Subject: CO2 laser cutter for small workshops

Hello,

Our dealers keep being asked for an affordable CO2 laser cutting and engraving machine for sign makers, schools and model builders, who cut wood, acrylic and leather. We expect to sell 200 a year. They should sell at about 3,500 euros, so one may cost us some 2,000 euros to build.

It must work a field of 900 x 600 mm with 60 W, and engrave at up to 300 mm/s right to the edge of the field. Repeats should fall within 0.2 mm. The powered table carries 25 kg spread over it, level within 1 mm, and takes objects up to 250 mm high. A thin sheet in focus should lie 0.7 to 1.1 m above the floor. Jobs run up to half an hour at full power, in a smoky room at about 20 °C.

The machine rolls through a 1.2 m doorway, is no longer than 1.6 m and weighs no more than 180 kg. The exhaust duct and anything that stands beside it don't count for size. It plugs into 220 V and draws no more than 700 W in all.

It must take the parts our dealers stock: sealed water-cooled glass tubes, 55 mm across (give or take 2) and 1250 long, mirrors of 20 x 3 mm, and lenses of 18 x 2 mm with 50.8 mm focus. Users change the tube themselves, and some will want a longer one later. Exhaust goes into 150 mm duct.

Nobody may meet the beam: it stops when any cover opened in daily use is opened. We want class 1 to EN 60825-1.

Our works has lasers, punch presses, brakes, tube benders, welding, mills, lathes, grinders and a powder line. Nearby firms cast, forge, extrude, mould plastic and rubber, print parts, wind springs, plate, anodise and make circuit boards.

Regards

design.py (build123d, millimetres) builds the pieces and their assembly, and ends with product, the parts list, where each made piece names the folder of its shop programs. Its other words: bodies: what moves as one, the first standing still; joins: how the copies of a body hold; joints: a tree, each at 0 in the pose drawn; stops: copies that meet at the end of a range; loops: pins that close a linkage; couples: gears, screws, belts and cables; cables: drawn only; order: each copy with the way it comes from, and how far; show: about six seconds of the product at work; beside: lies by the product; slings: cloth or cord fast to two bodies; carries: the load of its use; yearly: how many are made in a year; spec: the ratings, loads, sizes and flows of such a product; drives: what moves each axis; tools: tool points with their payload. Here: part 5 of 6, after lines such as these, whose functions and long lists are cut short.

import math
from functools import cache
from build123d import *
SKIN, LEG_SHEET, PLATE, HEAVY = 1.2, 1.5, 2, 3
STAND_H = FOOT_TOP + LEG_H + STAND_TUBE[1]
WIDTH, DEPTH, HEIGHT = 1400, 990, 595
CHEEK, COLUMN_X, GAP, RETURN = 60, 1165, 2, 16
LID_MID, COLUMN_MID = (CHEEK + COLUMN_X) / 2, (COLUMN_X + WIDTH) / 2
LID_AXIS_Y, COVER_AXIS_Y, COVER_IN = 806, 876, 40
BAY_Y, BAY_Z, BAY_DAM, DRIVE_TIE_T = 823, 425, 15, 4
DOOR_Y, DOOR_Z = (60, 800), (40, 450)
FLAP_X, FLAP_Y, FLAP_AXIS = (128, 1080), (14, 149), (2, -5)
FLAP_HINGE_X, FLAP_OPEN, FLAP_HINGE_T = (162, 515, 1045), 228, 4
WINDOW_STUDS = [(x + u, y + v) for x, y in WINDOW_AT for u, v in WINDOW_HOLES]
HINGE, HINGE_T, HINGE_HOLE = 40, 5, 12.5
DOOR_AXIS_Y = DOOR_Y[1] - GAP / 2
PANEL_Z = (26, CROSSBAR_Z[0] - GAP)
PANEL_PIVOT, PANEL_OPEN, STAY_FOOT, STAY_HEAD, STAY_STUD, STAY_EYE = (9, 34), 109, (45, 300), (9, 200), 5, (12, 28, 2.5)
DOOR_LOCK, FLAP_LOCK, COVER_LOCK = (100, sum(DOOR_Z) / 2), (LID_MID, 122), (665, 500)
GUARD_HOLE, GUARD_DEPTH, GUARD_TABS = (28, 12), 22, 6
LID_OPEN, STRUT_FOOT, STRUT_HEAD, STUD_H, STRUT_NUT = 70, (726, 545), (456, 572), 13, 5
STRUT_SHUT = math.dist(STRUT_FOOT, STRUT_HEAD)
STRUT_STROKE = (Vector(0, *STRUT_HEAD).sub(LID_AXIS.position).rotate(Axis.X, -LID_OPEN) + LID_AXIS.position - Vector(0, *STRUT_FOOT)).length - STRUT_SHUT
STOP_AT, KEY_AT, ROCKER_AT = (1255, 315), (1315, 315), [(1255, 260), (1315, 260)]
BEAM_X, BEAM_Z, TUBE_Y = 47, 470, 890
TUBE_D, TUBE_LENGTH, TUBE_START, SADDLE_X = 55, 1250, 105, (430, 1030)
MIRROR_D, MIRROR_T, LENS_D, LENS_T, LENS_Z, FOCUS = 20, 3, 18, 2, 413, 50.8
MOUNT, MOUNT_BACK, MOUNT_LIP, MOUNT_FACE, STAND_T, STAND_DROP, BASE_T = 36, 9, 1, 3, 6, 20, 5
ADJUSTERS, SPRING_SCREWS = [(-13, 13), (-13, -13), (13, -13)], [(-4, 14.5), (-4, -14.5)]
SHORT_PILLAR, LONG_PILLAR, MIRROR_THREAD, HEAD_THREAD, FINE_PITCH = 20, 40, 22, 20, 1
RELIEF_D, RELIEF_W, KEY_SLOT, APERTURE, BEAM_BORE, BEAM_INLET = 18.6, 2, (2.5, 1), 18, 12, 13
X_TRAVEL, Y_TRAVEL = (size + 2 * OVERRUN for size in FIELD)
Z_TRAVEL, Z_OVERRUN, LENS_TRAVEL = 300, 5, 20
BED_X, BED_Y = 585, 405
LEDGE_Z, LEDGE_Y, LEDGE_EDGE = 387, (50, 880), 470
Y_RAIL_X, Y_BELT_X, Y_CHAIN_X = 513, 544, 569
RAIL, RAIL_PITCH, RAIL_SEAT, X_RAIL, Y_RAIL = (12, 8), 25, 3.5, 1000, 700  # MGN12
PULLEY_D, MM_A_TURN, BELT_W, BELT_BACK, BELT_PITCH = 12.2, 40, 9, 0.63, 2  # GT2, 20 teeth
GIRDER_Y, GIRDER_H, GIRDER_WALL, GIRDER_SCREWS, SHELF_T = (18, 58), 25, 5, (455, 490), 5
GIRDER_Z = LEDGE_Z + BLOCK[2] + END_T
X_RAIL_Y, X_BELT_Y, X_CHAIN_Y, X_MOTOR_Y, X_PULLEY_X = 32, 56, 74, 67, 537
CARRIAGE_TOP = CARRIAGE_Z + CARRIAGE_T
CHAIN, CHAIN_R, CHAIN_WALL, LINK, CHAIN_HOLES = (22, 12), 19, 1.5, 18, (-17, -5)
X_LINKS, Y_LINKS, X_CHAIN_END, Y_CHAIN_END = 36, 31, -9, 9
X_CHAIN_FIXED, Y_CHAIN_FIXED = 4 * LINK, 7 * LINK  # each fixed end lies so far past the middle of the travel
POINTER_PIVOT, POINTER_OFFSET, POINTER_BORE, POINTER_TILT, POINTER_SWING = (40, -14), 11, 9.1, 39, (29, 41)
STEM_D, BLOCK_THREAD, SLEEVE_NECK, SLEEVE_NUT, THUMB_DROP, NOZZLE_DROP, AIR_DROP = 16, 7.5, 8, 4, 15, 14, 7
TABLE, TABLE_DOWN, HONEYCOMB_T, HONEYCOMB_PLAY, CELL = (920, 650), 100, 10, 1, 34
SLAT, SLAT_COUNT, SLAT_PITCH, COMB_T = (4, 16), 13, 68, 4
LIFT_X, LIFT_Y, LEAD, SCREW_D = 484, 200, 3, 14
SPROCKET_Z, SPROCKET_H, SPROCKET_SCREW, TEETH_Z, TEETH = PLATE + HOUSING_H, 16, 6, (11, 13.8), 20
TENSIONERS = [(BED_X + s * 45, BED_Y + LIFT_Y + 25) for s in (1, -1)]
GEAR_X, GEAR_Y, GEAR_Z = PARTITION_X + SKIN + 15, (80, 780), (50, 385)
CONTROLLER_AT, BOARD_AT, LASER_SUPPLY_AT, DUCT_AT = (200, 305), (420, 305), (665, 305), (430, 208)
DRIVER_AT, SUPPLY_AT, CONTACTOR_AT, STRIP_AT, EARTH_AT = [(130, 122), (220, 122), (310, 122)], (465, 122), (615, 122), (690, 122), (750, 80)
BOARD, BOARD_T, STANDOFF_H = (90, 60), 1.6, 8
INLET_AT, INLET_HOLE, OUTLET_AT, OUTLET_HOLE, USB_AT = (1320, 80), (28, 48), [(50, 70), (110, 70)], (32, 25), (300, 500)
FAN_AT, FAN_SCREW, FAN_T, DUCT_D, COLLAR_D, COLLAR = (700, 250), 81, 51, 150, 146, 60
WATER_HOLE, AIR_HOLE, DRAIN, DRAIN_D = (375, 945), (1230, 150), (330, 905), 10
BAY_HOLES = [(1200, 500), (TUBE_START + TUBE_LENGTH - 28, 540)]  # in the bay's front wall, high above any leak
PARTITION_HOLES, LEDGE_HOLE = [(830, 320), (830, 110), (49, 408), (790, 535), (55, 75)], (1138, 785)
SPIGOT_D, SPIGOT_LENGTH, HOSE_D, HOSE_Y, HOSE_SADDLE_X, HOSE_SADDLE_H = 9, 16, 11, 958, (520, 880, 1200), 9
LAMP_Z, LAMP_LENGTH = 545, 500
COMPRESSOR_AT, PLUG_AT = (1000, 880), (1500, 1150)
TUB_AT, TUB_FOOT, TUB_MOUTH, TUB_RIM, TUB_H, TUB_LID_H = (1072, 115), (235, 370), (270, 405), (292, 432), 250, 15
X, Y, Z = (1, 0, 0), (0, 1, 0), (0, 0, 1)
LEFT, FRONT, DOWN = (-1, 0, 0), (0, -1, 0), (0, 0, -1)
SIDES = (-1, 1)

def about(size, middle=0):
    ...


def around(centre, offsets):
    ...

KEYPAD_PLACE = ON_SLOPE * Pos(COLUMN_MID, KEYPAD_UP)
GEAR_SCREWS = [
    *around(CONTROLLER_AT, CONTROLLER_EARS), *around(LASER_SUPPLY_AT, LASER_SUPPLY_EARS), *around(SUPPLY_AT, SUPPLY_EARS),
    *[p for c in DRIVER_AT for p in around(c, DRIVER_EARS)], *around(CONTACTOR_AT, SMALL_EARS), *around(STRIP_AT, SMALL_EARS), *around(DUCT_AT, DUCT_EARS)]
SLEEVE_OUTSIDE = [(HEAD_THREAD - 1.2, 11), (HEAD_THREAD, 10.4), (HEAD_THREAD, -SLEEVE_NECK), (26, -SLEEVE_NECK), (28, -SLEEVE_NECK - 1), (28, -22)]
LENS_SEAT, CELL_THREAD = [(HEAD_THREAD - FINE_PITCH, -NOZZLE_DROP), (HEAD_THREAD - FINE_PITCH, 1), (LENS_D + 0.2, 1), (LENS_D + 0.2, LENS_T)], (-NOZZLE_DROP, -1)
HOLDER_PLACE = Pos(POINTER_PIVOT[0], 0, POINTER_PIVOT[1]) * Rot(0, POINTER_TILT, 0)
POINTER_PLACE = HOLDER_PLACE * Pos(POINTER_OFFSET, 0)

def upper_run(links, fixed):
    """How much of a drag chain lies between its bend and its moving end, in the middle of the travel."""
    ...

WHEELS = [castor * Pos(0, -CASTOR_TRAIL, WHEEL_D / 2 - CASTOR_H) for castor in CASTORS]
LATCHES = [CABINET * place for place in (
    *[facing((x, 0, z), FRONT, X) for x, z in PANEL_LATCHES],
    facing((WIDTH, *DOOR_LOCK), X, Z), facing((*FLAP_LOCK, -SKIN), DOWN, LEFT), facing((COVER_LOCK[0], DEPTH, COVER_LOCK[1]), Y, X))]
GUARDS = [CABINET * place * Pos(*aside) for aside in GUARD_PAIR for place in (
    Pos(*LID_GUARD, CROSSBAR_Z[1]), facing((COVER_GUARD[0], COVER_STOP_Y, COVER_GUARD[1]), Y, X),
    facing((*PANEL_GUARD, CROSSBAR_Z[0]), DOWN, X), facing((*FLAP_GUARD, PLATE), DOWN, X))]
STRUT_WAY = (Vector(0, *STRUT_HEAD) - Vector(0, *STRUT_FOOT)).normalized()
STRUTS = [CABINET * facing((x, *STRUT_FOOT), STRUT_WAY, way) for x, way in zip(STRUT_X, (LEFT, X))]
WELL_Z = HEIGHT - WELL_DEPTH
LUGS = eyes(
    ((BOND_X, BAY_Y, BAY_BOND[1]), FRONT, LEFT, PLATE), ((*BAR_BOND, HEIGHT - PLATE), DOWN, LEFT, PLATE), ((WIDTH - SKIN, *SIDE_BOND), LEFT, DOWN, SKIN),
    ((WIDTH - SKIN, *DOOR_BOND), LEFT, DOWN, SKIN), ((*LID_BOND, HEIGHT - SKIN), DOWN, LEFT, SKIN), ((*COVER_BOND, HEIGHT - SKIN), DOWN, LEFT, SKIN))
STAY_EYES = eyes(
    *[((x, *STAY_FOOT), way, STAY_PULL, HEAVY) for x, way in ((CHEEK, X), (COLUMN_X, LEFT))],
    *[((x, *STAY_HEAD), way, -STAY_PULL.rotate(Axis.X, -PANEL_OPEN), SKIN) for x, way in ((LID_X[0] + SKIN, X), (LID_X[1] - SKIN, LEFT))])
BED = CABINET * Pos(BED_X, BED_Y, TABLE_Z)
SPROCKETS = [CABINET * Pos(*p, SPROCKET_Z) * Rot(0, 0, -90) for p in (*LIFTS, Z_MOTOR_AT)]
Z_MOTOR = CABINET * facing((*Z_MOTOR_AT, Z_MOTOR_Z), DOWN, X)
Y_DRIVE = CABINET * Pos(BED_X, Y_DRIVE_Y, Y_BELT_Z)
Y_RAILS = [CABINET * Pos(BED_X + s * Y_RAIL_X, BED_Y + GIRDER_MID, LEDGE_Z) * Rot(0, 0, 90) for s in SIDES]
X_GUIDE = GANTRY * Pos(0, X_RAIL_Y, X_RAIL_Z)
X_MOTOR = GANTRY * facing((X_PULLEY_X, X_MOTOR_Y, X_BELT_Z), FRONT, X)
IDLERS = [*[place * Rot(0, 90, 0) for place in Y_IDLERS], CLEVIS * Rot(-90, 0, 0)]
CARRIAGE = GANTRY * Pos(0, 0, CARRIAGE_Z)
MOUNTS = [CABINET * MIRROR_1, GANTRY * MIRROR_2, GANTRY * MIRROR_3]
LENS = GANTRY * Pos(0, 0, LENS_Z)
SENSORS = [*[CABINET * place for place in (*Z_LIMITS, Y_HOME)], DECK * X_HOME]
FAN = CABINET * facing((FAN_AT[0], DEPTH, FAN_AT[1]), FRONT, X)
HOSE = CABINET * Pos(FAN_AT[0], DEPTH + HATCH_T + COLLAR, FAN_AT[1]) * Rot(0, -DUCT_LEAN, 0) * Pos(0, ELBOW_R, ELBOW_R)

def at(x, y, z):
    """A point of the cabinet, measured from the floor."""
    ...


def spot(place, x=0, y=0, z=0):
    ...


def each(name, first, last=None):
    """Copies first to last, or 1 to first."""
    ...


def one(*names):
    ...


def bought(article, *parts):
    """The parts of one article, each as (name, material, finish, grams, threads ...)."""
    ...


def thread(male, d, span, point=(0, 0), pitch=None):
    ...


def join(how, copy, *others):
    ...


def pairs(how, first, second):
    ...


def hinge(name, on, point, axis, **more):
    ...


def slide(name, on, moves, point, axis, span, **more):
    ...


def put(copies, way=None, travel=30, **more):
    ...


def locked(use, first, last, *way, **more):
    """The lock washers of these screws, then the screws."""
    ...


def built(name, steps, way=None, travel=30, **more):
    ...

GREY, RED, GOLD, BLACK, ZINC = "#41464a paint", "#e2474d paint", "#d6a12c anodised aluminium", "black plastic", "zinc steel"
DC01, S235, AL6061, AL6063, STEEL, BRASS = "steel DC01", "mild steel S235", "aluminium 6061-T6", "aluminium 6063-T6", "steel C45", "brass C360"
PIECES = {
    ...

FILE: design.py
    **bought("mains inlet socket IEC C14 with fuse, 250 V 6.3 A", ("Mains inlet", "PA6 V0", BLACK, 30)),
    **bought("mains outlet socket IEC C13, 250 V 10 A", ("Outlet", "PA6 V0", BLACK, 15)),
    **bought("moulded appliance plug IEC 60320", ("Appliance plug", "PVC", BLACK, 25)),
    **bought("earthed mains plug CEE 7/7, 250 V 16 A", ("Mains plug", "PVC", BLACK, 50)),
    **bought("laser motion controller RDC6442, 24 V 10 W", ("Controller", "ABS", "#d9dadb plastic", 450)),
    **bought("stepper driver DM542, 24 V 4.2 A", ("Stepper driver", "ABS", BLACK, 230)),
    **bought("laser power supply 220 V 400 W, 26 kV 23 mA, with its own fan", ("Laser supply", "aluminium 5052-H32", "black paint", 1700)),
    **bought("enclosed power supply 220 V to 24 V 150 W", ("DC supply", "aluminium 5052-H32", "aluminium", 480)),
    **bought("two-pole contactor 16 A with an auxiliary contact, coil 220 V", ("Contactor", "PA6 V0", "#c9cbcc plastic", 180)),
    **bought("shrouded terminal strip, 12 poles, 15 A, with a bridge across poles 1 to 3", ("Terminal strip", "PA6 V0", BLACK, 60)),
    **bought("slotted wire duct 30 x 40", ("Wire duct", "PVC", "#7b8698 plastic", 150)),
    **bought("earth ring terminal M4", ("Earth lug", "copper", ZINC, 1)),
    **bought("steel ring terminal M4, toothed", ("Ring lug", DC01, ZINC, 1)),
    **bought("rubber blanking plug 25", ("Blanking plug", "rubber EPDM", "black rubber", 2)),
    **bought("rubber grommet 32 x 1.2", ("Wall grommet", "rubber EPDM", "black rubber", 3)),
    **bought("rubber grommet 32 x 2", ("Floor grommet", "rubber EPDM", "black rubber", 3)),
    **bought("rubber grommet 32 x 3", ("Ledge grommet", "rubber EPDM", "black rubber", 3)),
    **bought("lidded plastic tub 25 L", ("Tub", "PP", "#c3c8cf plastic", 600), ("Tub lid", "PP", "#cdd1d8 plastic", 280),
             ("Tub handle", "PP", "#1d1fc4 plastic", 12), ("Tub clip", "PP", "#1d1fc4 plastic", 15)),
    **bought("submersible water pump 220 V 25 W, 20 L/min", ("Water pump", "ABS", BLACK, 500)),
    **bought("air compressor 220 V 80 W, 70 L/min", ("Compressor", "aluminium A380", "aluminium", 3000)),
}

# The fine threads by which made pieces screw together
for piece, male, d, span in (
        ("Mirror plate", False, MIRROR_THREAD, (MOUNT_BACK, MIRROR_T - 1)), ("Mirror ring", True, MIRROR_THREAD, (7, 0)),
        ("Head block", False, HEAD_THREAD, (CARRIAGE_TOP - BEAM_Z, CARRIAGE_TOP - BEAM_Z + BLOCK_THREAD)), ("Head sleeve", True, HEAD_THREAD, (RELIEF_W - SLEEVE_NECK, SLEEVE_OUTSIDE[0][1])),
        ("Lens tube", False, HEAD_THREAD, CELL_THREAD), ("Lens ring", True, HEAD_THREAD, (5.5, 2)), ("Nozzle", True, HEAD_THREAD, (2, 8))):
    PIECES[piece]["threads"] = [thread(male, d, span, pitch=FINE_PITCH)]
PIECES["Mirror plate"]["threads"] += [thread(False, 4, (MOUNT_BACK, -MOUNT_LIP), p) for p in ADJUSTERS]


def mirror_copies(k):
    return [f"Mirror plate-{k}", f"Mirror-{k}", f"Mirror ring-{k}", *each("Adjuster", 3 * k - 2, 3 * k), *each("Adjuster nut", 3 * k - 2, 3 * k),
            *each("Mirror spring", 2 * k - 1, 2 * k), *each("Spring screw", 2 * k - 1, 2 * k)]


def lug_copies(k):
    return [f"Cabinet lug stud-{k}" if k <= 4 else f"Cover lug stud-{k - 4}", f"Ring lug-{k}", f"Lug nut-{k}"]


def latch_copies(k):
    """The fixed and the turning part of a finger latch or a key lock."""
    return [f"Latch body-{k}", f"Latch spindle-{k}"] if k <= 2 else [f"Lock body-{k - 2}", f"Lock barrel-{k - 2}"]


LATCH_NAMES = {"left latch": "front panel", "right latch": "front panel", "door latch": "side door", "flap latch": "floor flap", "cover latch": "tube cover"}
PANE_STUDS = len(WINDOW_STUDS)
LEDGE_NUTS = [
    [*each("Ledge nut", 2), *each("Y stop nut", 2), *each("Z stop nut", 2), *each("Z stop nut", 7, 8)],
    [*each("Ledge nut", 3, 4), *each("Y stop nut", 3, 4), *each("Z stop nut", 3, 6)]]

BODIES = {
    "frame": ["Floor-1"],
    "gantry": [
        *one("Girder", "Left gantry plate", "Right gantry plate", "X rail", "X motor bracket", "Tension bracket", "X stator", "Clevis", "Clevis screw", "X belt", "X chain run"),
        *each("Y block", 2), *each("Y block screw", 8), *each("Girder screw", 4), *each("X rail screw", 14), *each("X rail nut", 14), *each("X stop screw", 2),
        *each("X bracket screw", 4), *each("X bracket lock washer", 4), *each("Motor screw", 5, 8), *each("Motor lock washer", 5, 8),
        "Idler race-3", *each("Tension screw", 2), *each("Tension nut", 2), *each("Belt clamp", 2), *each("Clamp screw", 8),
        *each("Short pillar", 3, 4), *each("Y bend screw", 2), *each("X run screw", 2), "Sensor-4", *each("Sensor screw", 7, 8),
        *mirror_copies(2), "Mirror stand-2", "Mirror base-2", *each("Stand screw", 3, 4), *each("Long pillar", 2), *each("Long mount screw", 2)],
    "head": [
        *one("Carriage plate", "X block", "Head block", "Head screw", "Head sleeve", "Sleeve nut", "Focus screw", "Pointer bracket", "Aim screw"),
        *each("X block screw", 4), *each("Holder screw", 2), *each("X bend screw", 2), "Belt clamp-3", *each("Clamp screw", 9, 12), *mirror_copies(3)],
    "pointer": one("Pointer holder", "Pointer", "Pointer screw"),
    "lens tube": one("Lens tube", "Lens", "Lens ring", "Nozzle", "Air elbow"),
    "table": [*each("Table rail", 2), *each("Table end", 2), *each("Table ear", 4), *each("Slat comb", 2), *each("Slat", SLAT_COUNT), "Honeycomb-1",
              "Middle comb-1", *each("Table corner", 4), *each("Lift nut", 4), *each("Ear screw", 8)],
    "x rotor": ["X rotor-1", "X pulley-1", "Pulley screw-3"],
    "y rotor": ["Y rotor-1", *each("Coupler", 2), *each("Coupler screw", 4), *each("Y shaft", 2), *each("Shaft inner ring", 2), *each("Y pulley", 2), *each("Pulley screw", 2)],
    "z rotor": ["Z rotor-1", "Sprocket-5", "Sprocket screw-5"],
    **{f"idler {k}": [f"Idler-{k}"] for k in (1, 2, 3)},
    **{f"lift screw {k}": [f"Lift screw-{k}", f"Sprocket-{k}", f"Sprocket screw-{k}", f"Lift inner ring-{k}", f"Lift inner ring-{k + 4}"] for k in (1, 2, 3, 4)},
    **{f"tensioner {k}": [f"Tensioner sprocket-{k}"] for k in (1, 2)},
    "lid": [*one("Lid", "Lid rail", "Lid baffle", "Handle"), *each("Lid rib", 2), *each("Window", 2), *each("Window stud", PANE_STUDS), *each("Window washer", PANE_STUDS), *each("Window nut", PANE_STUDS),
            *each("Handle rose", 2), *each("Handle screw", 2), *each("Moving leaf", 2), *each("Hinge screw", 13, 16), *each("Lid stud", 2),
            "Handle plate-1", *each("Strut nut", 3, 4), *lug_copies(5)],
    **{f"strut {k}": [f"Strut rod-{k}"] for k in (1, 2)},
    **{f"cylinder {k}": [f"Strut cylinder-{k}"] for k in (1, 2)},
    "tube cover": ["Tube cover-1", *each("Moving leaf", 3, 4), *each("Hinge screw", 17, 20), *each("Hinge nut", 7, 10), "Lock body-3", "Lock nut-3", *lug_copies(6)],
    "side door": ["Side door-1", *each("Moving leaf", 5, 6), *each("Hinge screw", 21, 24), *each("Hinge nut", 11, 14), "Lock body-1", "Lock nut-1", *lug_copies(4)],
    "front panel": ["Front panel-1", *each("Latch body", 2), *each("Stay stud", 3, 4), *each("Stay eye", 3, 4), *each("Stay nut", 3, 4)],
    "floor flap": ["Floor flap-1", *each("Flap leaf", 3), *each("Leaf screw", 6), *each("Leaf lock washer", 6), *each("Leaf nut", 6), "Lock body-2", "Lock nut-2"],
    **{name: [latch_copies(k)[1], f"Latch cam-{k}", f"Latch lock washer-{k}", f"Latch screw-{k}"] for k, name in enumerate(LATCH_NAMES, 1)},
    **{f"wheel {k}": [f"Castor wheel-{k}"] for k in (1, 2, 3, 4)},
    "fan": ["Fan impeller-1"],
    "stop button": ["Stop button-1"],
    "key": ["Key-1"],
}

# Set screws, the mirrors' spring screws, the latch screws and all screws on gantry and head go in with thread lock.
# Long seams are MIG stitches of 20 in every 120, ground flush where they show; they are listed as whole welds
JOINS = [
    *[j for k in (1, 2) for j in (
        *join("weld", f"Foot-{k}", f"Leg post-{k}", *each("Tube cap", 2 * k - 1, 2 * k), *each("Castor pad", 2 * k - 1, 2 * k), *each("Leg skin", 4 * k - 3, 4 * k)),
        *join("weld", f"Leg top-{k}", f"Leg post-{k}", *each("Weld nut", 2 * k - 1, 2 * k), *each("Leg skin", 4 * k - 3, 4 * k)),
        *join("weld", f"Leg post-{k}", *each("Leg skin", 4 * k - 3, 4 * k), *each("Post sleeve", 2 * k - 1, 2 * k)),
        *join("weld", f"Skid-{k}", "Floor-1", *each("Bearer", 2), *each("Tube cap", 2 * k + 3, 2 * k + 4), *each("Skid sleeve", 2 * k - 1, 2 * k)),
        *join("weld", f"Jamb-{k}", f"Strut nut-{k}", f"Panel stop-{k}", *one("Sill", "Crossbar", "Hinge bar", "Tie")),
        *join("weld", f"Lid rib-{k}", f"Strut nut-{k + 2}", *one("Lid", "Lid rail", "Lid baffle")),
        *join("weld", f"Table rail-{k}", f"Slat comb-{k}", *each("Table end", 2), *each("Table corner", 2 * k - 1, 2 * k)))],
    *[[f"Leg edge-{(k + 1) // 2}", f"Leg skin-{k}", "weld"] for k in range(1, 9)],
    *join("weld", "Stretcher-1", *each("Stretcher end", 2)),
    *join("weld", "Floor-1", *one("Left side", "Right side", "Partition", "Rear wall", "Sill", "Jamb", "Limit post", "Column cap", "Flap keeper", "Switch plate")),
    *join("weld", "Crossbar-1", *each("Panel stop", 2)),
    *join("weld", "Left side-1", *one("Cheek cap", "Rear wall", "Tube bay", "Tie", "Drive tie", "Left ledge")),
    *join("weld", "Right side-1", *one("Column cap", "Rear wall", "Tube bay", "Door post")),
    *join("weld", "Partition-1", "Jamb-2", *one("Rear wall", "Tube bay", "Tie", "Drive tie", "Right ledge", "Gear tray")),
    *join("weld", "Left ledge-1", *one("Tie", "Drive tie")),
    *join("weld", "Right ledge-1", *one("Tie", "Drive tie", "Limit post")),
    *join("weld", "Tube bay-1", *one("Rear wall", "Hinge bar", "Drive tie", "Cover stop")),
    *join("weld", "Cheek cap-1", "Jamb-1", "Hinge bar-1"),
    *join("weld", "Column cap-1", "Jamb-2", "Hinge bar-1", "Switch well-1"),
    *join("weld", "Fan hatch-1", "Duct collar-1"),
    *join("weld", "Lid-1", "Lid rail-1"),
    *join("weld", "Table end-1", "Table ear-1", "Table ear-4"),
    *join("weld", "Table end-2", "Table ear-2", "Table ear-3"),
    *join("weld", "Middle comb-1", *each("Table end", 2)),
    *join("press", "Left side-1", *each("End nut", 4)),
    *join("press", "Right side-1", *each("End nut", 5, 8), *each("Hinge nut", 3, 6)),
    *join("press", "Column cap-1", *each("Hinge nut", 2)),
    *join("press", "Tube cover-1", *each("Hinge nut", 7, 10)),
    *join("press", "Side door-1", *each("Hinge nut", 11, 14)),
    *join("press", "Floor flap-1", *each("Leaf nut", 6)),
    *join("press", "Lid-1", *each("Window stud", PANE_STUDS)),
    *join("press", "Rear wall-1", *each("Hatch nut", 8)),
    *join("press", "Gear tray-1", *each("Standoff", 4), *each("Tray nut", len(GEAR_SCREWS) + 1)),
    *join("press", "Floor-1", *each("Floor nut", 12), *each("Barrel nut", 6)),
    *join("press", "Hinge bar-1", *each("Bar nut", 6)),
    *join("press", "Tube bay-1", *each("Bay nut", 8), *each("Lamp nut", 2), *each("Mount stud", 2)),
    *join("press", "Left ledge-1", *LEDGE_NUTS[0]),
    *join("press", "Right ledge-1", *LEDGE_NUTS[1]),
    *join("press", "Lift motor bracket-1", *each("Z motor nut", 4)),
    *pairs("press", each("Jamb", 2), each("Pivot nut", 2)),
    *pairs("press", one("Tube bay", "Hinge bar", "Right side", "Side door"), each("Cabinet lug stud", 4)),
    *pairs("press", one("Lid", "Tube cover"), each("Cover lug stud", 2)),
    *pairs("press", [*each("Jamb", 2), *one("Front panel") * 2], each("Stay stud", 4)),
    *pairs("press", sorted(each("Tube foot", 2) * 2), each("Saddle stud", 4)),
    *pairs("press", each("Lift housing", 8), each("Lift outer ring", 8)),
    *pairs("glue", each("Lift screw", 4), each("Lift inner ring", 4)),  # slip fits with medium-strength retaining compound; the sprocket's hub carries the thrust to the ring
    *pairs("glue", each("Lift screw", 4), each("Lift inner ring", 5, 8)),  # the same; it cures after the upper housings are tightened
    *pairs("press", each("Shaft block", 2), each("Shaft outer ring", 2)),
    *pairs("press", each("Y shaft", 2), each("Shaft inner ring", 2)),  # push fits with retaining compound
    *[j for k in (1, 2) for j in join("clamp", f"Coupler-{k}", "Y rotor-1", f"Y shaft-{k}")],
    *pairs("press", ["Mains inlet-1", *each("Outlet", 2)], each("Appliance plug", 3)),  # plugged in, held by their contacts
    *join("snap", "Front panel-1", *each("Latch body", 2)),
    *pairs("snap", each("Guard switch", 8), one("Crossbar", "Cover stop", "Crossbar", "Switch plate") * 2),
    *pairs("snap", [*one("Keypad", "Meter", "USB socket", "Mains inlet"), *each("Outlet", 2)], one("Column cap", "Column cap", "Right side", *["Rear wall"] * 3)),
    *pairs("snap", each("Rocker switch", 2), ["Switch well-1"] * 2),
    *pairs("snap", [*each("Floor grommet", 4), *each("Wall grommet", 5), *one("Blanking plug", "Ledge grommet")], one("Floor", *["Tube bay"] * 3, *["Partition"] * 5, "Left side", "Right ledge")),
    *pairs("glue", [*each("Bumper", 4), "Warning label-1", *each("Hose saddle", 3)], one(*["Crossbar"] * 2, *["Cover stop"] * 2, "Column cap", *["Tube bay"] * 3)),  # self-adhesive
    *[[slat, comb, "rests"] for slat in each("Slat", SLAT_COUNT) for comb in [*each("Slat comb", 2), "Middle comb-1"]],
    *join("rests", "Honeycomb-1", *each("Table rail", 2), *each("Table end", 2)),
    *join("rests", "Water pump-1", "Tub-1"),
    *join("press", "Exhaust hose-1", *one("Duct collar", "Foil duct")),  # cuffs pushed on and squeezed by their clips
    *join("press", "Laser tube-1", "Anode boot-1", *each("Tube liner", 2)),  # rubber, pushed on; the saddles squeeze the liners
    *pairs("clamp", [*one("Hose clip", "Duct clip"), *each("Tube liner", 2)], [*one("Exhaust hose", "Foil duct"), *each("Saddle cap", 2)]),
]

JOINTS = [
    slide("y", "frame", "gantry", spot(Y_RAILS[0], z=RAIL[1]), Y, about(Y_TRAVEL)),
    slide("x", "gantry", "head", spot(X_GUIDE, z=RAIL[1]), X, about(X_TRAVEL)),
    slide("z", "frame", "table", spot(BED), Z, [TABLE_DOWN - Z_TRAVEL, TABLE_DOWN + Z_OVERRUN]),
    slide("focus", "head", "lens tube", spot(LENS), DOWN, [0, LENS_TRAVEL], comes_out=True, holds_by=["Focus screw-1", "Lens tube-1"]),
    hinge("pointer", "head", spot(CARRIAGE * HOLDER_PLACE), Y, range=[tilt - POINTER_TILT for tilt in POINTER_SWING], holds_by=["Aim screw-1", "Pointer holder-1"]),
    hinge("x rotor", "gantry", spot(X_MOTOR), Y),
    hinge("y rotor", "frame", spot(Y_DRIVE), LEFT),
    hinge("z rotor", "frame", spot(Z_MOTOR), Z),
    *[hinge(f"idler {k}", on, spot(IDLERS[k - 1]), axis) for k, on, axis in ((1, "frame", LEFT), (2, "frame", LEFT), (3, "gantry", Y))],
    *[hinge(f"lift screw {k}", "frame", spot(SPROCKETS[k - 1]), Z) for k in (1, 2, 3, 4)],
    *[hinge(f"tensioner {k}", "frame", at(*p, SPROCKET_Z + TEETH_Z[0]), Z) for k, p in enumerate(TENSIONERS, 1)],
    hinge("lid", "frame", at(LID_MID, LID_AXIS_Y, HEIGHT + HINGE_T), LEFT, range=[0, LID_OPEN], holds_by=["Strut cylinder-1", "Strut rod-1"]),
    *[hinge(f"strut {k}", "frame", spot(STRUTS[k - 1]), X) for k in (1, 2)],
    *[slide(f"stroke {k}", f"strut {k}", f"cylinder {k}", spot(STRUTS[k - 1], z=STRUT_SHUT / 2), list(STRUT_WAY), [-7, STRUT_STROKE]) for k in (1, 2)],
    hinge("tube cover", "frame", at(WIDTH / 2, COVER_AXIS_Y, HEIGHT + HINGE_T), X, range=[0, 180], after={"cover latch": 90}, holds_by=["Fixed leaf-3", "Moving leaf-3"]),
    hinge("side door", "frame", at(WIDTH + HINGE_T, DOOR_AXIS_Y, DOOR_LOCK[1]), Z, range=[0, 180], after={"door latch": 90}, holds_by=["Fixed leaf-5", "Moving leaf-5"]),
    hinge("front panel", "frame", at(LID_MID, *PANEL_PIVOT), X, range=[0, PANEL_OPEN], after={"left latch": 90, "right latch": 90}, holds_by=["Latch cam-1", "Crossbar-1"]),
    hinge("floor flap", "frame", at(LID_MID, *FLAP_AXIS), LEFT, range=[0, FLAP_OPEN], after={"flap latch": 90}, holds_by=["Latch cam-4", "Flap keeper-1"]),
    *[hinge(name, on, spot(place), list(place.z_axis.direction), range=[0, 90], holds_by=latch_copies(k))
      for k, ((name, on), place) in enumerate(zip(LATCH_NAMES.items(), LATCHES), 1)],
    *[hinge(f"wheel {k}", "frame", spot(place), X, holds_by=[f"Castor fork-{k}", f"Castor wheel-{k}"]) for k, place in enumerate(WHEELS, 1)],  # they also swivel
    hinge("fan", "frame", spot(FAN, z=FAN_T / 2), Y),
    slide("stop button", "frame", "stop button", at(*STOP_AT, WELL_Z), DOWN, [0, 4], holds_by=["Stop switch-1", "Stop button-1"]),
    hinge("key", "frame", at(*KEY_AT, WELL_Z), DOWN, range=[0, 90], holds_by=["Key switch-1", "Key-1"]),
]

COUPLES = [
    {"follows": "x rotor", "drive": "x", "ratio": 360 / MM_A_TURN, "between": ["X pulley-1", "Belt clamp-3"], "belt": "X belt-1"},
    {"follows": "y rotor", "drive": "y", "ratio": 360 / MM_A_TURN, "between": ["Y pulley-1", "Belt clamp-1"], "belt": "Y belt-1"},
    {"follows": "idler 3", "drive": "x rotor", "between": ["Idler-3", "X pulley-1"], "belt": "X belt-1"},
    *[{"follows": f"idler {k}", "drive": "y rotor", "between": [f"Idler-{k}", f"Y pulley-{k}"], "belt": f"Y belt-{k}"} for k in (1, 2)],
    *[{"follows": f"lift screw {k}", "drive": "z", "ratio": -360 / LEAD, "between": [f"Lift screw-{k}", f"Lift nut-{k}"], "unit": True} for k in (1, 2, 3, 4)],
    {"follows": "z rotor", "drive": "lift screw 1", "between": ["Sprocket-5", "Sprocket-1"], "belt": "Lift chain-1"},
    *[{"follows": f"tensioner {k}", "drive": "lift screw 1", "between": [f"Tensioner sprocket-{k}", "Sprocket-1"], "belt": "Lift chain-1", "crossed": True} for k in (1, 2)],
]


def leg_steps(k):
    out, back = ((LEFT, Y), (X, FRONT))[k - 1]
    inward, forward = [-c for c in out], [-c for c in back]
    return [
        put(f"Foot-{k}"), put(f"Tube cap-{2 * k - 1}", forward), put(f"Tube cap-{2 * k}", back), put(each("Castor pad", 2 * k - 1, 2 * k), DOWN),
        put(f"Leg post-{k}", Z), put(each("Post sleeve", 2 * k - 1, 2 * k), out, 70),
        *built(f"leg top {k}", [put(f"Leg top-{k}"), put(each("Weld nut", 2 * k - 1, 2 * k), DOWN)], Z),
        put([f"Leg skin-{4 * k - 3}", f"Leg skin-{4 * k}"], out), put(each("Leg skin", 4 * k - 2, 4 * k - 1), inward),
        put(each("Leg edge", 2 * k - 1, 2 * k), out, 70),
        *[put([f"Castor fork-{c}", f"Castor wheel-{c}"], DOWN) for c in (2 * k - 1, 2 * k)], *locked("Castor", 8 * k - 7, 8 * k, DOWN, 70)]


def latch_steps(k):
    """The latch or lock, a lock's nut, then the cam and its screw."""
    out = LATCHES[k - 1].z_axis.direction
    return [put(latch_copies(k), tuple(out), 40), *[put(copy, tuple(-out)) for copy in [f"Lock nut-{k - 2}"] * (k > 2) + [f"Latch cam-{k}", f"Latch lock washer-{k}", f"Latch screw-{k}"]]]


def lug_steps(k):
    way = tuple(LUGS[k - 1][0].z_axis.direction)
    return [put(copy, way) for copy in lug_copies(k)[1:]]


def stay_steps(k):
    return [put(f"Stay {name}-{k}", tuple(STAY_EYES[k - 1][0].z_axis.direction)) for name in ("eye", "nut")]


def studded(host, *fasteners, way, travel=30):
    """A sheet that gets its nuts and studs, each lot as (copies, side), before it goes in."""
    return built(host.lower(), [put(host), *[put(*lot) for lot in fasteners]], way, travel)


def jamb_steps(k, inward, outward, way):
    return studded(f"Jamb-{k}", ([f"Pivot nut-{k}", f"Stay stud-{k}"], outward), (f"Strut nut-{k}", inward), way=way)


def hinge_steps(first, way):
    return [*[put([f"Fixed leaf-{k}", f"Moving leaf-{k}"], way) for k in (first, first + 1)],
            put(each("Hinge screw", 2 * first - 1, 2 * first + 2) + each("Hinge screw", 2 * first + 11, 2 * first + 14), way)]


def mirror_steps(k):
    back = tuple(MOUNTS[k - 1].z_axis.direction)
    adjusters = [step for a in range(3 * k - 2, 3 * k + 1) for step in (put(f"Adjuster nut-{a}", back), put(f"Adjuster-{a}", back))]
    return [*built(f"mirror {k}", [put(f"Mirror plate-{k}"), put(f"Mirror-{k}", back), put(f"Mirror ring-{k}", back), *adjusters], back),
            put(each("Mirror spring", 2 * k - 1, 2 * k), back), put(each("Spring screw", 2 * k - 1, 2 * k), back, 35)]


def mount_steps(k):
    return [put(f"Mirror base-{k}"), put(f"Mirror stand-{k}", Z), put(each("Stand screw", 2 * k - 1, 2 * k), DOWN), *mirror_steps(k)]


def housing_steps(k, way):
    return built(f"lift bearing {k}", [put(f"Lift housing-{k}"), put([f"Lift outer ring-{k}", f"Lift inner ring-{k}"], way)], Z)


def lift_screw_steps(k):
    """It is wound down through its nut, and slips into its sprocket and lower bearing; then the upper bearing slips over it until its housing lies on the ledge."""
    return [put(f"Lift screw-{k}", Z, 600), *housing_steps(k + 4, DOWN)]


def saddle_steps(k):
    lower, upper = ([f"Saddle nut-{4 * k - n}" for n in pair] for pair in ((3, 1), (2, 0)))
    return built(f"tube bracket {k}", [put(f"Tube foot-{k}"), put(each("Saddle stud", 2 * k - 1, 2 * k), DOWN, 55), put(lower, Z, 45), put(f"Tube saddle-{k}", Z, 45), put(upper, Z)],
                 path=[[0, 0, 20], [0, 170, 0]])


def sensor_steps(k):
    way, screws = tuple(SENSORS[k - 1].z_axis.direction), each("Sensor screw", 2 * k - 1, 2 * k)
    return [put(f"Sensor-{k}", way), put(screws, path=[[-100, 0, 0], [0, 0, -50], [0, -DEPTH, 0]]) if k == 2 else put(screws, way)]


def by_the_top(side, back=1):
    """The way to a ledge through the lid's opening."""
    return [[0, 0, 15], [0, back, 0], [-100 * side, 0, 0], [0, 0, 250]]


def y_shaft_steps(k, side):
    out = (side, 0, 0)
    return [
        *built(f"y shaft {k}", [
            put(f"Y shaft-{k}"), put(f"Coupler-{k}", (-side, 0, 0)), put(f"Coupler screw-{2 * k}", FRONT),
            *built(f"shaft bearing {k}", [put(f"Shaft block-{k}"), put([f"Shaft outer ring-{k}", f"Shaft inner ring-{k}"], out)], out, 50),
            put(f"Y pulley-{k}", out), put(f"Pulley screw-{k}", FRONT)], path=[[14 * side, 0, 0], [0, 0, 6], [0, -150, 0], [0, 0, 30], [-70 * side, 0, 0], [0, 0, 220]]),
        *locked("Shaft block", 2 * k - 1, 2 * k, path=[[0, 0, -100], [-100 * side, 0, 0], [0, -DEPTH, 0]]), put(f"Coupler screw-{2 * k - 1}", FRONT),
        *built(f"y idler {k}", [put(f"Idler bracket-{k}"), put([f"Idler race-{k}", f"Idler-{k}"], out), put(f"Idler screw-{k}", out),
                                put(f"Idler nut-{k}", (-side, 0, 0), 40)], path=by_the_top(side)),
        *locked("Idler bracket", 2 * k - 1, 2 * k, path=by_the_top(side))]


CABINET_STEPS = [
    put("Floor-1"), put(each("Floor nut", 12), DOWN), put([*each("Barrel nut", 6), *one("Flap keeper", "Switch plate")], Z),
    put(each("Skid", 2), DOWN), put(each("Skid sleeve", 4), DOWN, 50),
    put(["Tube cap-5", "Tube cap-8"], FRONT), put(["Tube cap-6", "Tube cap-7"], Y), put(each("Bearer", 2), DOWN, 50),
    put("Partition-1", Z), *studded("Gear tray-1", (each("Standoff", 4) + each("Tray nut", len(GEAR_SCREWS) + 1), LEFT), way=X),
    *jamb_steps(2, LEFT, X, LEFT), put("Limit post-1", Z),
    *studded("Right ledge-1", (LEDGE_NUTS[1], DOWN), way=LEFT), put(one("Tie", "Drive tie"), LEFT),
    *studded("Tube bay-1", (each("Bay nut", 8) + each("Mount stud", 2), DOWN, 40), ([*each("Lamp nut", 2), "Cabinet lug stud-1"], Y), ("Cover stop-1", Z), way=Y, travel=190),
    *studded("Left ledge-1", (LEDGE_NUTS[0], DOWN), way=LEFT, travel=130),
    *studded("Left side-1", (each("End nut", 4), X), way=LEFT), *jamb_steps(1, X, LEFT, FRONT),
    put(one("Sill", "Crossbar"), FRONT, 40), put(each("Panel stop", 2), FRONT),
    *studded("Rear wall-1", (each("Hatch nut", 8), FRONT), way=Y),
    *built("right side", [put("Right side-1"), put("Door post-1", LEFT), put(each("End nut", 5, 8) + each("Hinge nut", 3, 6), LEFT), put("Cabinet lug stud-3", X)], X),
    put("Cheek cap-1", (0, -1, 1)), *built("column cap", [put("Column cap-1"), put("Switch well-1", DOWN), put(each("Hinge nut", 2), DOWN)], (0, -1, 1), 60),
    *studded("Hinge bar-1", (each("Bar nut", 6), DOWN), ("Cabinet lug stud-2", Z), way=Z),
]

TABLE_STEPS = [
    put("Table rail-1"), put(each("Table end", 2), Y), put("Table rail-2", Y), put([*each("Slat comb", 2), "Middle comb-1"], Z, 60),
    put(each("Table ear", 4) + each("Table corner", 4), Z), put(each("Lift nut", 4), DOWN), put(each("Ear screw", 8), Z),
]

HEAD_STEPS = [
    put("Carriage plate-1"), put("Head block-1", Z), put("Head screw-1", DOWN), *built("sleeve", [put("Head sleeve-1"), put("Sleeve nut-1", Z)], DOWN),
    put("Pointer bracket-1", DOWN), put(each("Holder screw", 2), Z),
    *built("pointer", [put("Pointer holder-1"), put("Pointer-1", tuple(POINTER_PLACE.z_axis.direction), 40), put("Pointer screw-1", FRONT)], FRONT), put("Aim screw-1", FRONT), *mirror_steps(3),
    *built("lens tube", [put("Lens tube-1"), put("Lens-1", DOWN), put("Lens ring-1", DOWN), put("Nozzle-1", DOWN), put("Air elbow-1", FRONT)], DOWN, 45),
    put("Focus screw-1", LEFT),
]

GANTRY_STEPS = [
    put("Girder-1"), put(each("X rail nut", 7), LEFT, X_RAIL / 2), put(each("X rail nut", 8, 14), X, X_RAIL / 2),
    put(one("Left gantry plate", "Right gantry plate"), DOWN), put(each("Girder screw", 4), DOWN),
    put(one("X rail", "X block"), Z), put(each("X rail screw", 14) + each("X stop screw", 2), Z), *sensor_steps(4),
    put("Tension bracket-1", Z), *locked("X bracket", 1, 2, Z, 60),
    put(each("Tension screw", 2), LEFT), put(each("Tension nut", 2), X),
    *built("x idler", [put("Clevis-1"), put(["Idler race-3", "Idler-3"], X), put("Clevis screw-1", FRONT, 35)], X, 15),
    put(each("Long pillar", 2), Z), *built("second mount", mount_steps(2), Z), put(each("Long mount screw", 2), Z, 60),
    *built("head", HEAD_STEPS, Z, 90), put(each("X block screw", 4), Z, 50),
]

LID_STEPS = [
    put("Lid-1"), put("Lid rail-1", DOWN), put("Lid rib-1", LEFT), put("Lid rib-2", X), put("Lid baffle-1", DOWN), put("Strut nut-3", X), put("Strut nut-4", LEFT),
    put([*each("Window stud", PANE_STUDS), "Cover lug stud-1"], Z), *lug_steps(5),
    put(each("Window", 2), DOWN), put(each("Window washer", PANE_STUDS), DOWN), put(each("Window nut", PANE_STUDS), DOWN),
    put(each("Handle rose", 2), FRONT), put("Handle-1", FRONT), put("Handle plate-1", Y), put(each("Handle screw", 2), Y),
]

ORDER = [
    # Cabinet and stand
    *built("cabinet", CABINET_STEPS),
    *built("left leg", leg_steps(1), LEFT, 80), *built("right leg", leg_steps(2), X, 80),
    put(each("Leg bolt", 2), path=[[0, 0, 110], [150, 0, 0], [0, -DEPTH, 0]]), put(each("Leg bolt", 3, 4), path=[[0, 0, 110], [60, 0, 0]]),
    *built("stretcher", [put("Stretcher-1"), put("Stretcher end-1", LEFT), put("Stretcher end-2", X)], FRONT, 550),
    put(each("Stretcher bolt", 2), LEFT, 90), put(each("Stretcher nut", 2), X), put(each("Stretcher bolt", 3, 4), X, 90), put(each("Stretcher nut", 3, 4), LEFT),
    put("Ledge grommet-1", Z, 230), put(each("Floor grommet", 2), Z, 15), put(each("Floor grommet", 3, 4), Y, 15), put(each("Wall grommet", 5), X), put("Blanking plug-1", LEFT),
    put([*each("Bumper", 2), "Guard switch-1", "Guard switch-5"], Z, 35), put([*each("Bumper", 3, 4), "Guard switch-2", "Guard switch-6"], Y, 35),
    put(each("Guard switch", 3, 4) + each("Guard switch", 7, 8), DOWN, 35),
    put(each("Panel magnet", 2), FRONT), put(each("Magnet screw", 2), path=[[0, 30, 0], [0, 0, -60], [0, -100, 0]]),
    put("Air gland-1", Y), put("Gland nut-1", path=[[0, -30, 0], [100, 0, 0], [0, -200, 0]]),
    *[step for k in (1, 2) for step in lug_steps(k) + stay_steps(k)], *[put(copy, path=[[-20, 0, 0], [0, -80, 0]]) for copy in lug_copies(3)[1:]],
    # Y drive
    *built("y motor", [put("Y motor bracket-1"), put(one("Y stator", "Y rotor"), LEFT), *locked("Motor", 1, 4, X)], FRONT, 120), *locked("Y bracket", 1, 2, path=[[0, -120, 0], [0, 0, 250]]),
    *y_shaft_steps(1, -1), *y_shaft_steps(2, 1),
    # Table and lift
    *[step for k in (1, 2, 3, 4) for step in housing_steps(k, Z)], put(each("Sprocket", 4), path=[[0, 0, 5], [-30, 0, 0], [0, 0, 40], [20, 0, 0], [0, -DEPTH, 0]]),
    *built("lift motor", [put("Lift motor bracket-1"), put(each("Z motor nut", 4), DOWN), put(one("Z stator", "Z rotor"), Z), put(each("Z motor screw", 4), Z, 70),
                          put("Sprocket-5", DOWN), put("Sprocket screw-5", FRONT)], Z), put(each("Lift bracket screw", 2), Z, 110),
    put(each("Short pillar", 2), Z), *[put([f"Tensioner race-{k}", f"Tensioner sprocket-{k}"], Z) for k in (1, 2)], put(each("Tensioner screw", 2), Z, 45),
    *built("table", TABLE_STEPS, FRONT, 800), *[step for k in (1, 2, 3, 4) for step in lift_screw_steps(k)],
    put(each("Sprocket screw", 4), FRONT), put(each("Z stop screw", 8), Z, 60),
    put(each("Stop pillar", 8), path=[[0, 0, 50], [30, 0, 0], [0, -DEPTH, 0]]), put(each("Housing screw", 8), Z, 45),  # tightened once the table has set each housing under its nut
    *[step for k in (1, 2, 3) for step in sensor_steps(k)],
    put("Lift chain-1", in_place="threaded"), put(each("Slat", SLAT_COUNT), Z), put("Honeycomb-1", path=[[0, 0, 10], [0, -800, 0]]),
    # Rails and gantry
    *[put([f"Y rail-{k}", f"Y block-{k}"], path=by_the_top(s)) for k, s in enumerate(SIDES, 1)], put(each("Y rail screw", 20), Z), *locked("Y stop", 1, 4, Z),
    *built("gantry", GANTRY_STEPS, turn={"at": at(BED_X, BED_Y + 35, GIRDER_Z), "axis": Z, "angle": 27}, path=[[0, 0, 30], [27, 0, 0], [0, 0, 220]]),
    put(each("Y block screw", 4), path=[[0, 0, 50], [40, 0, 0], [0, 0, 200]]), put(each("Y block screw", 5, 8), Z),
    *built("x motor", [put("X motor bracket-1"), put(one("X stator", "X rotor"), Y), *locked("Motor", 5, 8, FRONT), put("X pulley-1", FRONT), put("Pulley screw-3", Z)], Z, 200),
    *locked("X bracket", 3, 4, Z), put([*each("Y belt", 2), "X belt-1"], in_place="threaded"),
    put("Belt clamp-1", path=by_the_top(-1, 30)), put(each("Clamp screw", 4), path=by_the_top(-1, 30)), put(each("Belt clamp", 2, 3), Z), put(each("Clamp screw", 5, 12), Z),
    put(each("Short pillar", 3, 4), Z), put(one("Y chain run", "X chain run"), in_place="threaded"),
    put(each("Y run screw", 2) + each("X run screw", 2) + each("Y bend screw", 2) + each("X bend screw", 2), Z, 40),
    # Tube bay
    put(each("Mount nut", 2), Z), *built("first mount", mount_steps(1), path=[[0, 0, 15], [40, 0, 0], [0, 150, 0]]), put(each("Mount nut", 3, 4), Z),
    *saddle_steps(1), *saddle_steps(2), put(each("Saddle screw", 4) + each("Hose saddle", 3), Z),
    put(one("Flow switch", "Water thermostat"), Z), put(each("Water screw", 4), Z),
    *built("laser tube", [put("Laser tube-1"), put("Tube liner-1", LEFT, 350), put("Tube liner-2", X, 350), put("Anode boot-1", Z)], path=[[0, 0, 40], [0, 150, 0]]),
    put(each("Saddle cap", 2), path=[[0, 0, 50], [0, 150, 0]]), put(each("Cap nut", 4), path=[[0, 0, 50], [0, 170, 0]]),
    *[put(f"Water clip-{k}", path=[way, [0, 0, 40], [0, 150, 0]]) for k, way in enumerate([[0, 0, 12]] * 2 + [[-12, 0, 0], [12, 0, 0]] * 2, 1)],
    put("End plate-1", LEFT), *locked("End", 1, 4, LEFT), put("End plate-2", X), *locked("End", 5, 8, X),
    put("Lamp-1", FRONT), put(each("Lamp screw", 2), FRONT),
    # Electrics
    put([*one("Controller", "Laser supply", "DC supply", "Contactor", "Terminal strip", "Wire duct", "Interlock board", "Earth lug"), *each("Stepper driver", 3)], X, 230),
    put([*each("Tray screw", len(GEAR_SCREWS)), *each("Board screw", 4)], X, 230), *locked("Earth", 1, 1, X, 230),
    put(one("Keypad", "Keypad membrane", "Keypad display"), tuple(KEYPAD_PLACE.z_axis.direction)),
    put(one("Stop switch", "Stop button"), Z, 80), put(one("Key switch", "Key"), Z, 80), put(each("Switch ring", 2), DOWN, 55),
    put([*each("Rocker switch", 2), "Meter-1"], Z, 50), put("USB socket-1", X), put(["Mains inlet-1", *each("Outlet", 2)], Y, 40), put("Warning label-1", FRONT),
    # Doors and lid
    *built("lid", LID_STEPS, Z, 200), *hinge_steps(1, Z),
    *[put([f"{name}-{k}" for name in ("Frame stud", "Strut rod", "Strut cylinder", "Lid stud")],
          path=[[-150 * s, 0, 0], [0, 0, -60], [0, -370, 0], [0, 0, -200], [0, -400, 0]]) for k, s in enumerate(SIDES, 1)],
    *built("front panel", [put("Front panel-1"), put("Stay stud-3", LEFT), put("Stay stud-4", X), *stay_steps(3), *stay_steps(4), *latch_steps(1), *latch_steps(2)],
           turn={"at": at(LID_MID, 0, PANEL_Z[1]), "axis": X, "angle": -4}, path=[[0, -0.7, -10], [0, -60, 0]]),
    *[put(f"{name}-{k}", path=[[-150 * s, 0, 0], [0, 70, 0], [0, 0, -120]]) for k, s in enumerate(SIDES, 1) for name in ("Pivot bush", "Pivot screw")],
    *built("floor flap", [put("Floor flap-1"), put(each("Leaf nut", 6), Z), *latch_steps(4)[:2]], DOWN, 80),
    *[put([f"Flap barrel-{k}", f"Flap leaf-{k}"], DOWN) for k in (1, 2, 3)], put(each("Barrel screw", 6), DOWN), *locked("Leaf", 1, 6, DOWN),
    *[put(copy, path=[[0, 0, 110], [0, DEPTH, 0]]) for copy in ("Latch cam-4", "Latch lock washer-4", "Latch screw-4")],

    *built("tube cover", [put("Tube cover-1"), put(each("Hinge nut", 7, 10), DOWN), put("Cover lug stud-2", Z), *lug_steps(6), *latch_steps(5)],
           path=[[0, 0, 20], [0, 60, 60]]), *hinge_steps(3, Z),
    *built("side door", [put("Side door-1"), put(each("Hinge nut", 11, 14), LEFT), put("Cabinet lug stud-4", X), *lug_steps(4), *latch_steps(3)],
           turn={"at": at(WIDTH - SKIN, DOOR_Y[0] + GAP, DOOR_Z[0]), "axis": Z, "angle": -1.5}, path=[[0, 20, 0], [60, 0, 0]]), *hinge_steps(5, X),
    # Services
    *built("fan hatch", [put("Fan hatch-1"), put("Duct collar-1", Y), put(one("Fan frame", "Fan impeller"), FRONT), put(each("Fan screw", 2), FRONT, 70), put(each("Fan nut", 2), Y)], Y, 70),
    *locked("Hatch", 1, 8, Y),
    *built("hose", [put("Exhaust hose-1"), put("Hose clip-1", FRONT)], Y, 60),
    *built("duct", [put("Foil duct-1"), put("Duct clip-1", tuple(-HOSE.z_axis.direction))], tuple(HOSE.z_axis.direction), 40),
    put(each("Appliance plug", 3), Y), put(one("Mains plug", "Compressor"), Y, 200),
    *built("tub", [put("Tub-1"), put("Water pump-1", Z, 260), put("Water clip-7", Z, 200), put(one("Tub lid", "Tub handle"), Z), put("Tub clip-1", FRONT)], FRONT, 400),
]


def lead(d, finish, *corners):
    """A cable along its corners, rounded to three diameters in the cabinet and widely below it.
    A corner is (x, y, z) in the cabinet, then its body if that moves."""
    points = [Vector(*at(*c[:3])) for c in corners]
    ways = [(b - a).normalized() for a, b in zip(points, points[1:])]
    through = []
    for k, (corner, point) in enumerate(zip(corners, points)):
        body = corner[3] if len(corner) > 3 else "frame"
        if 0 < k < len(ways):
            room = min(3 * d if corner[2] > 0 else 150, 0.48 * (point - points[k - 1]).length, 0.48 * (points[k + 1] - point).length)
            through += [[body, list(point - ways[k - 1] * room), list(ways[k - 1])], [body, list(point + ways[k] * room), list(ways[k])]]
        else:
            through.append([body, list(point), list(ways[min(k, len(ways) - 1)])])
    return {"d": d, "finish": finish, "through": through}


def terminals(unit_at, high):
    return lambda u, v: (GEAR_X + high, unit_at[0] + u, unit_at[1] + v)


def lane(k, y):
    """The k-th place in the wire duct."""
    return GEAR_X + 10 + 4 * (k // 5), y, DUCT_AT[1] + 5 * (k % 5 - 2)


def ducted(terminal, k, to=None):
    """From a terminal into the wire duct, and along it to y = to."""
    (x, y, z), inside = terminal, lane(k, terminal[1])
    out = max(x + 16, GEAR_X + 62)
    return [terminal, (out, y, z), (out, y, inside[2]), inside, *([lane(k, to)] if to else [])]


def patch(d, finish, start, end, k):
    return lead(d, finish, *ducted(start, k), *ducted(end, k)[::-1])


def rising(terminal, k, z):
    """From a terminal to the rear end of the wire duct, and from there to the height z."""
    way = ducted(terminal, k, 770 + 4 * (k % 6))
    return [*way, (*way[-1][:2], z)]


def through_partition(terminal, k, hole, u=0, v=0):
    y, z = PARTITION_HOLES[hole][0] + u, PARTITION_HOLES[hole][1] + v
    way = ducted(terminal, k, y)
    return [*way, (way[-1][0], y, z)]


def through_bay(terminal, k, u, v, x):
    """From a terminal through the bay's front wall, and along that wall to x."""
    hole_x, z = BAY_HOLES[0][0] + u, BAY_HOLES[0][1] + v
    y = BAY_Y - 16 - u
    return [*ducted(terminal, k, y), (hole_x, y, z), (hole_x, BAY_Y + 9, z), (x, BAY_Y + 9, z)]


def y_chain(u):
    """Up through the right ledge and along the drag chain to the gantry; u is the place across the chain."""
    x, low, turn = BED_X + Y_CHAIN_X + u, LEDGE_Z + 7, BED_Y + Y_CHAIN_END - upper_run(Y_LINKS, Y_CHAIN_FIXED) - CHAIN_R
    (y, z), up = PARTITION_HOLES[0], (LEDGE_HOLE[0] + 6, LEDGE_HOLE[1] + u)
    return [(up[0], y + u, z + 4), (*up, low - 40), (*up, low), (x, LEDGE_HOLE[1] - 70, low), (x, turn, low), (x, turn, low + 2 * CHAIN_R), (x, BED_Y - 15, low + 2 * CHAIN_R, "gantry")]


def on(body, x, y, z):
    return BED_X + x, BED_Y + y, z, body


def x_chain(u, v):
    """On from the first drag chain, over the X motor's bracket and along the second chain to the head."""
    y, low, high = X_CHAIN_Y + v, GIRDER_Z + SHELF_T + 7, CARRIAGE_TOP + 6
    turn = X_CHAIN_END - upper_run(X_LINKS, X_CHAIN_FIXED) - CHAIN_R
    return [*y_chain(u), on("gantry", Y_CHAIN_X + u, 35, LEDGE_Z + 7 + 2 * CHAIN_R), on("gantry", Y_CHAIN_X + u, y - 25, 480), on("gantry", 492, y, 480), on("gantry", 492, y, low),
            on("gantry", 460, y, low), on("gantry", turn, y, low), on("gantry", turn, y, high), on("head", -30, y, high), on("head", 30 + v, y, high)]


def strap(d, finish, fixed, moving, body, slack, tail=16):
    """A slack loop from the tail of an eye on the cabinet to that of an eye on a cover."""
    start, end = (Vector(spot(place, 0, tail, 2)) - (0, 0, STAND_H) for place, _ in (fixed, moving))
    return lead(d, finish, tuple(start), tuple(start + slack[0]), (*(end + slack[-1]), body), (*end, body))


def guard_tab(k, out=0):
    """The tabs of a guard switch, or a point so far behind them."""
    return tuple(Vector(spot(GUARDS[k - 1], 3, 0, -GUARD_DEPTH - GUARD_TABS - out)) - (0, 0, STAND_H))


def to_fan(y, z, aside):
    """With a slack loop, so that the hatch can be taken off and stood aside."""
    way = 965 - aside
    return [(1130 - aside, y, z), (1130 - aside, way, z), (FAN_AT[0] + 160, way, z), (FAN_AT[0] + 130, way, 20 + aside), (FAN_AT[0], way, 20 + aside), (FAN_AT[0], way, FAN_AT[1] - 75)]


def to_outlets(y, z, aside):
    x, high = OUTLET_AT[1][0] + 6 - aside, OUTLET_AT[1][1] + aside
    return [(1140 - aside, y, z), (1140 - aside, 975 + aside, high), (200 - aside, 975 + aside, high), (200 - aside, 915 - aside, high), (x, 915 - aside, high), (x, DEPTH - 25, high)]


def spigot(switch_at, length):
    """Where a hose ends on a water switch; a negative length is its left side."""
    return switch_at[0] + length / 2 + math.copysign(3, length), switch_at[1], BAY_Z + 12


def to_lamp(aside):
    y, z = PARTITION_HOLES[3]
    return [(1120, y - aside, z), (1080, BAY_Y - 10 - aside, LAMP_Z), (BED_X + LAMP_LENGTH / 2, BAY_Y - 10 - aside, LAMP_Z)]


controller, laser_supply, dc_supply = terminals(CONTROLLER_AT, 42), terminals(LASER_SUPPLY_AT, 107), terminals(SUPPLY_AT, 40)
contactor, strip, board = terminals(CONTACTOR_AT, 70), terminals(STRIP_AT, 18), terminals(BOARD_AT, STANDOFF_H - PLATE + BOARD_T)
drivers = [terminals(p, 44) for p in DRIVER_AT]
MAINS, EARTH, SIGNAL, DC, MOTOR, WATER, AIR = "black rubber", "#8fbf26 plastic", "grey plastic", "red plastic", "black plastic", "#d8d5c4 plastic", "#1f9be0 plastic"
FLOOR = 6 - STAND_H
FEED_DROP, RETURN_DROP = around(WATER_HOLE, [(5, s * HOSE_D / 2) for s in SIDES])  # side by side, where the return's bend clears the grommet
UNDER_WELL, TUBE_TOP, TUBE_END, TUB_TOP = WELL_Z - 47, BEAM_Z + 25, TUBE_START + TUBE_LENGTH, TUB_H + TUB_LID_H - STAND_H

# Supply rails
#   220 V, 6.3 A fuse: inlet > terminal strip > contactor. The coil is fed through the stop button and the key switch,
#     so the stop button cuts the laser supply and, with the 24 V supply, all three drives. The key's sprung start position pulls the contactor in,
#     and its own auxiliary contact holds it: after a stop or a loss of mains, nothing runs until the key is turned again.
#   Terminal strip, from below: poles 1 to 3, bridged, are earth; 10 is neutral and 11 is live, and two-core cables end on both.
#   Earth: the inlet to a screw of its own on the tray and to the strip; the strip to both supplies, the fan and both outlets; straps to lid, tube cover and side door.
#     The seats of all lugs are masked from the powder, and the tabs of switches and sockets take insulated crimps.
#   220 V switched, 3.2 A: laser supply, 24 V supply, pump and compressor outlets, and by their rockers the fan and the lamp.
#   24 V, 6.5 A, from the DC supply: drivers (1.7 + 1.7 + 2.8 A at most), controller 0.4 A, interlock board 0.05 A.
#   5 V, 0.3 A, from the controller: keypad and pointer.    26 kV, 23 mA, from the laser supply: anode; the cathode returns through the meter.
# Motors: X, Y and Z on drivers 1, 2 and 3 (4.2 A peak), four cores each; the X cable passes the Y drag chain. There are no brakes or encoders.
#   The controller's status output, which is on while a job runs, disables driver 3 by its enable input, through a core of that driver's signal cable.
# Sensors: 1 and 2 (table ends), 3 (Y home) and 4 (X home) on the controller's limit inputs.
# Interlock board: guard switches 1 to 4 (lid, tube cover, front panel, floor flap) and their neighbours 5 to 8, four cores for each pair, of which
#   two run on to the neighbour. One pole of each of 1 to 4 lies in the laser supply's enable loop itself, one pole of each of 5 to 8 feeds the door relay;
#   the other poles stay free. Flow switch and thermostat feed the water relay. Each relay has one contact in the enable loop and
#   one on the controller's door or water input, so an open guard or lost cooling cuts the beam and halts the job, which waits for the Start key.
CABLES = [
    lead(8, MAINS, (PLUG_AT[0] - 55, PLUG_AT[1], 18.5 - STAND_H), (INLET_AT[0], PLUG_AT[1], 18.5 - STAND_H), (INLET_AT[0], DEPTH + 90, INLET_AT[1]), (INLET_AT[0], DEPTH + 42, INLET_AT[1])),
    lead(6, MAINS, (INLET_AT[0], DEPTH - 30, 90), (INLET_AT[0], STRIP_AT[0] + 8, STRIP_AT[1] + 20), strip(8, 20)),
    lead(3, EARTH, (INLET_AT[0], DEPTH - 30, 68), (INLET_AT[0], 880, 68), (GEAR_X + 30, 790, 130), (GEAR_X + 2.5, EARTH_AT[0], 130), (GEAR_X + 2.5, EARTH_AT[0], EARTH_AT[1] + 16)),
    patch(4, MAINS, strip(-8, 20), contactor(7, 32), 0),
    lead(3, MAINS, *rising(strip(8, 22), 1, 470), (STOP_AT[0] - 5, STOP_AT[1], 470), (STOP_AT[0] - 5, STOP_AT[1], UNDER_WELL)),
    lead(3, MAINS, *[(x, STOP_AT[1], UNDER_WELL - drop) for x, drop in ((STOP_AT[0] + 5, 0), (STOP_AT[0] + 5, 20), (KEY_AT[0] - 5, 20), (KEY_AT[0] - 5, 0))]),
    lead(3, MAINS, *rising(contactor(2, 32), 2, 478), (KEY_AT[0] + 5, KEY_AT[1], 478), (KEY_AT[0] + 5, KEY_AT[1], UNDER_WELL)),
    lead(3, MAINS, *rising(contactor(-2.5, 0), 36, 486), (KEY_AT[0], KEY_AT[1] + 6, 486), (KEY_AT[0], KEY_AT[1] + 6, UNDER_WELL)),
    lead(3, MAINS, contactor(2.5, 0), (GEAR_X + 82, *contactor(2.5, 0)[1:]), (GEAR_X + 82, *contactor(2, 32)[1:]), contactor(2, 32)),
    patch(4, MAINS, contactor(7, -32), laser_supply(-72, -40), 3),
    patch(4, MAINS, contactor(-7, -32), dc_supply(70, 20), 4),
    lead(3, MAINS, *rising(contactor(-2, -32), 5, 450), (ROCKER_AT[0][0] - 3.5, ROCKER_AT[0][1], 450), (ROCKER_AT[0][0] - 3.5, ROCKER_AT[0][1], WELL_Z - 17)),
    lead(3, MAINS, *[(ROCKER_AT[k][0] - 3.5, ROCKER_AT[k][1] - drop, WELL_Z - 17 - drop) for k, drop in ((0, 0), (0, 15), (1, 15), (1, 0))]),
    lead(4, MAINS, (ROCKER_AT[0][0] + 3.5, ROCKER_AT[0][1], WELL_Z - 17), (ROCKER_AT[0][0] + 3.5, ROCKER_AT[0][1], 525), (1200, 300, 525), (1200, *PARTITION_HOLES[3]), *to_lamp(0)),
    lead(4, MAINS, (ROCKER_AT[1][0] + 3.5, ROCKER_AT[1][1], WELL_Z - 17), (ROCKER_AT[1][0] + 3.5, ROCKER_AT[1][1], 410), (1240, 838, 410), (1240, 838, 116), *to_fan(838, 116, 0)),
    lead(4, MAINS, *through_partition(contactor(2, -32), 6, 1, 8, -2), *to_outlets(838, 108, 0)),
    lead(4, MAINS, *[(OUTLET_AT[k][0] - 6, DEPTH - 25 - out, OUTLET_AT[k][1]) for k, out in ((1, 0), (1, 30), (0, 30), (0, 0))]),
    # Neutrals of the contactor's coil, the lamp and the fan
    lead(3, MAINS, strip(-8, 17), (GEAR_X + 90, *strip(-8, 17)[1:]), (GEAR_X + 90, *contactor(-2, 32)[1:]), contactor(-2, 32)),
    lead(3, MAINS, *through_partition(contactor(-7, -32), 30, 3, -5), *to_lamp(5)),
    lead(3, MAINS, *through_partition(contactor(-7, -32), 31, 1, 1, 5), *to_fan(831, 115, 5)),
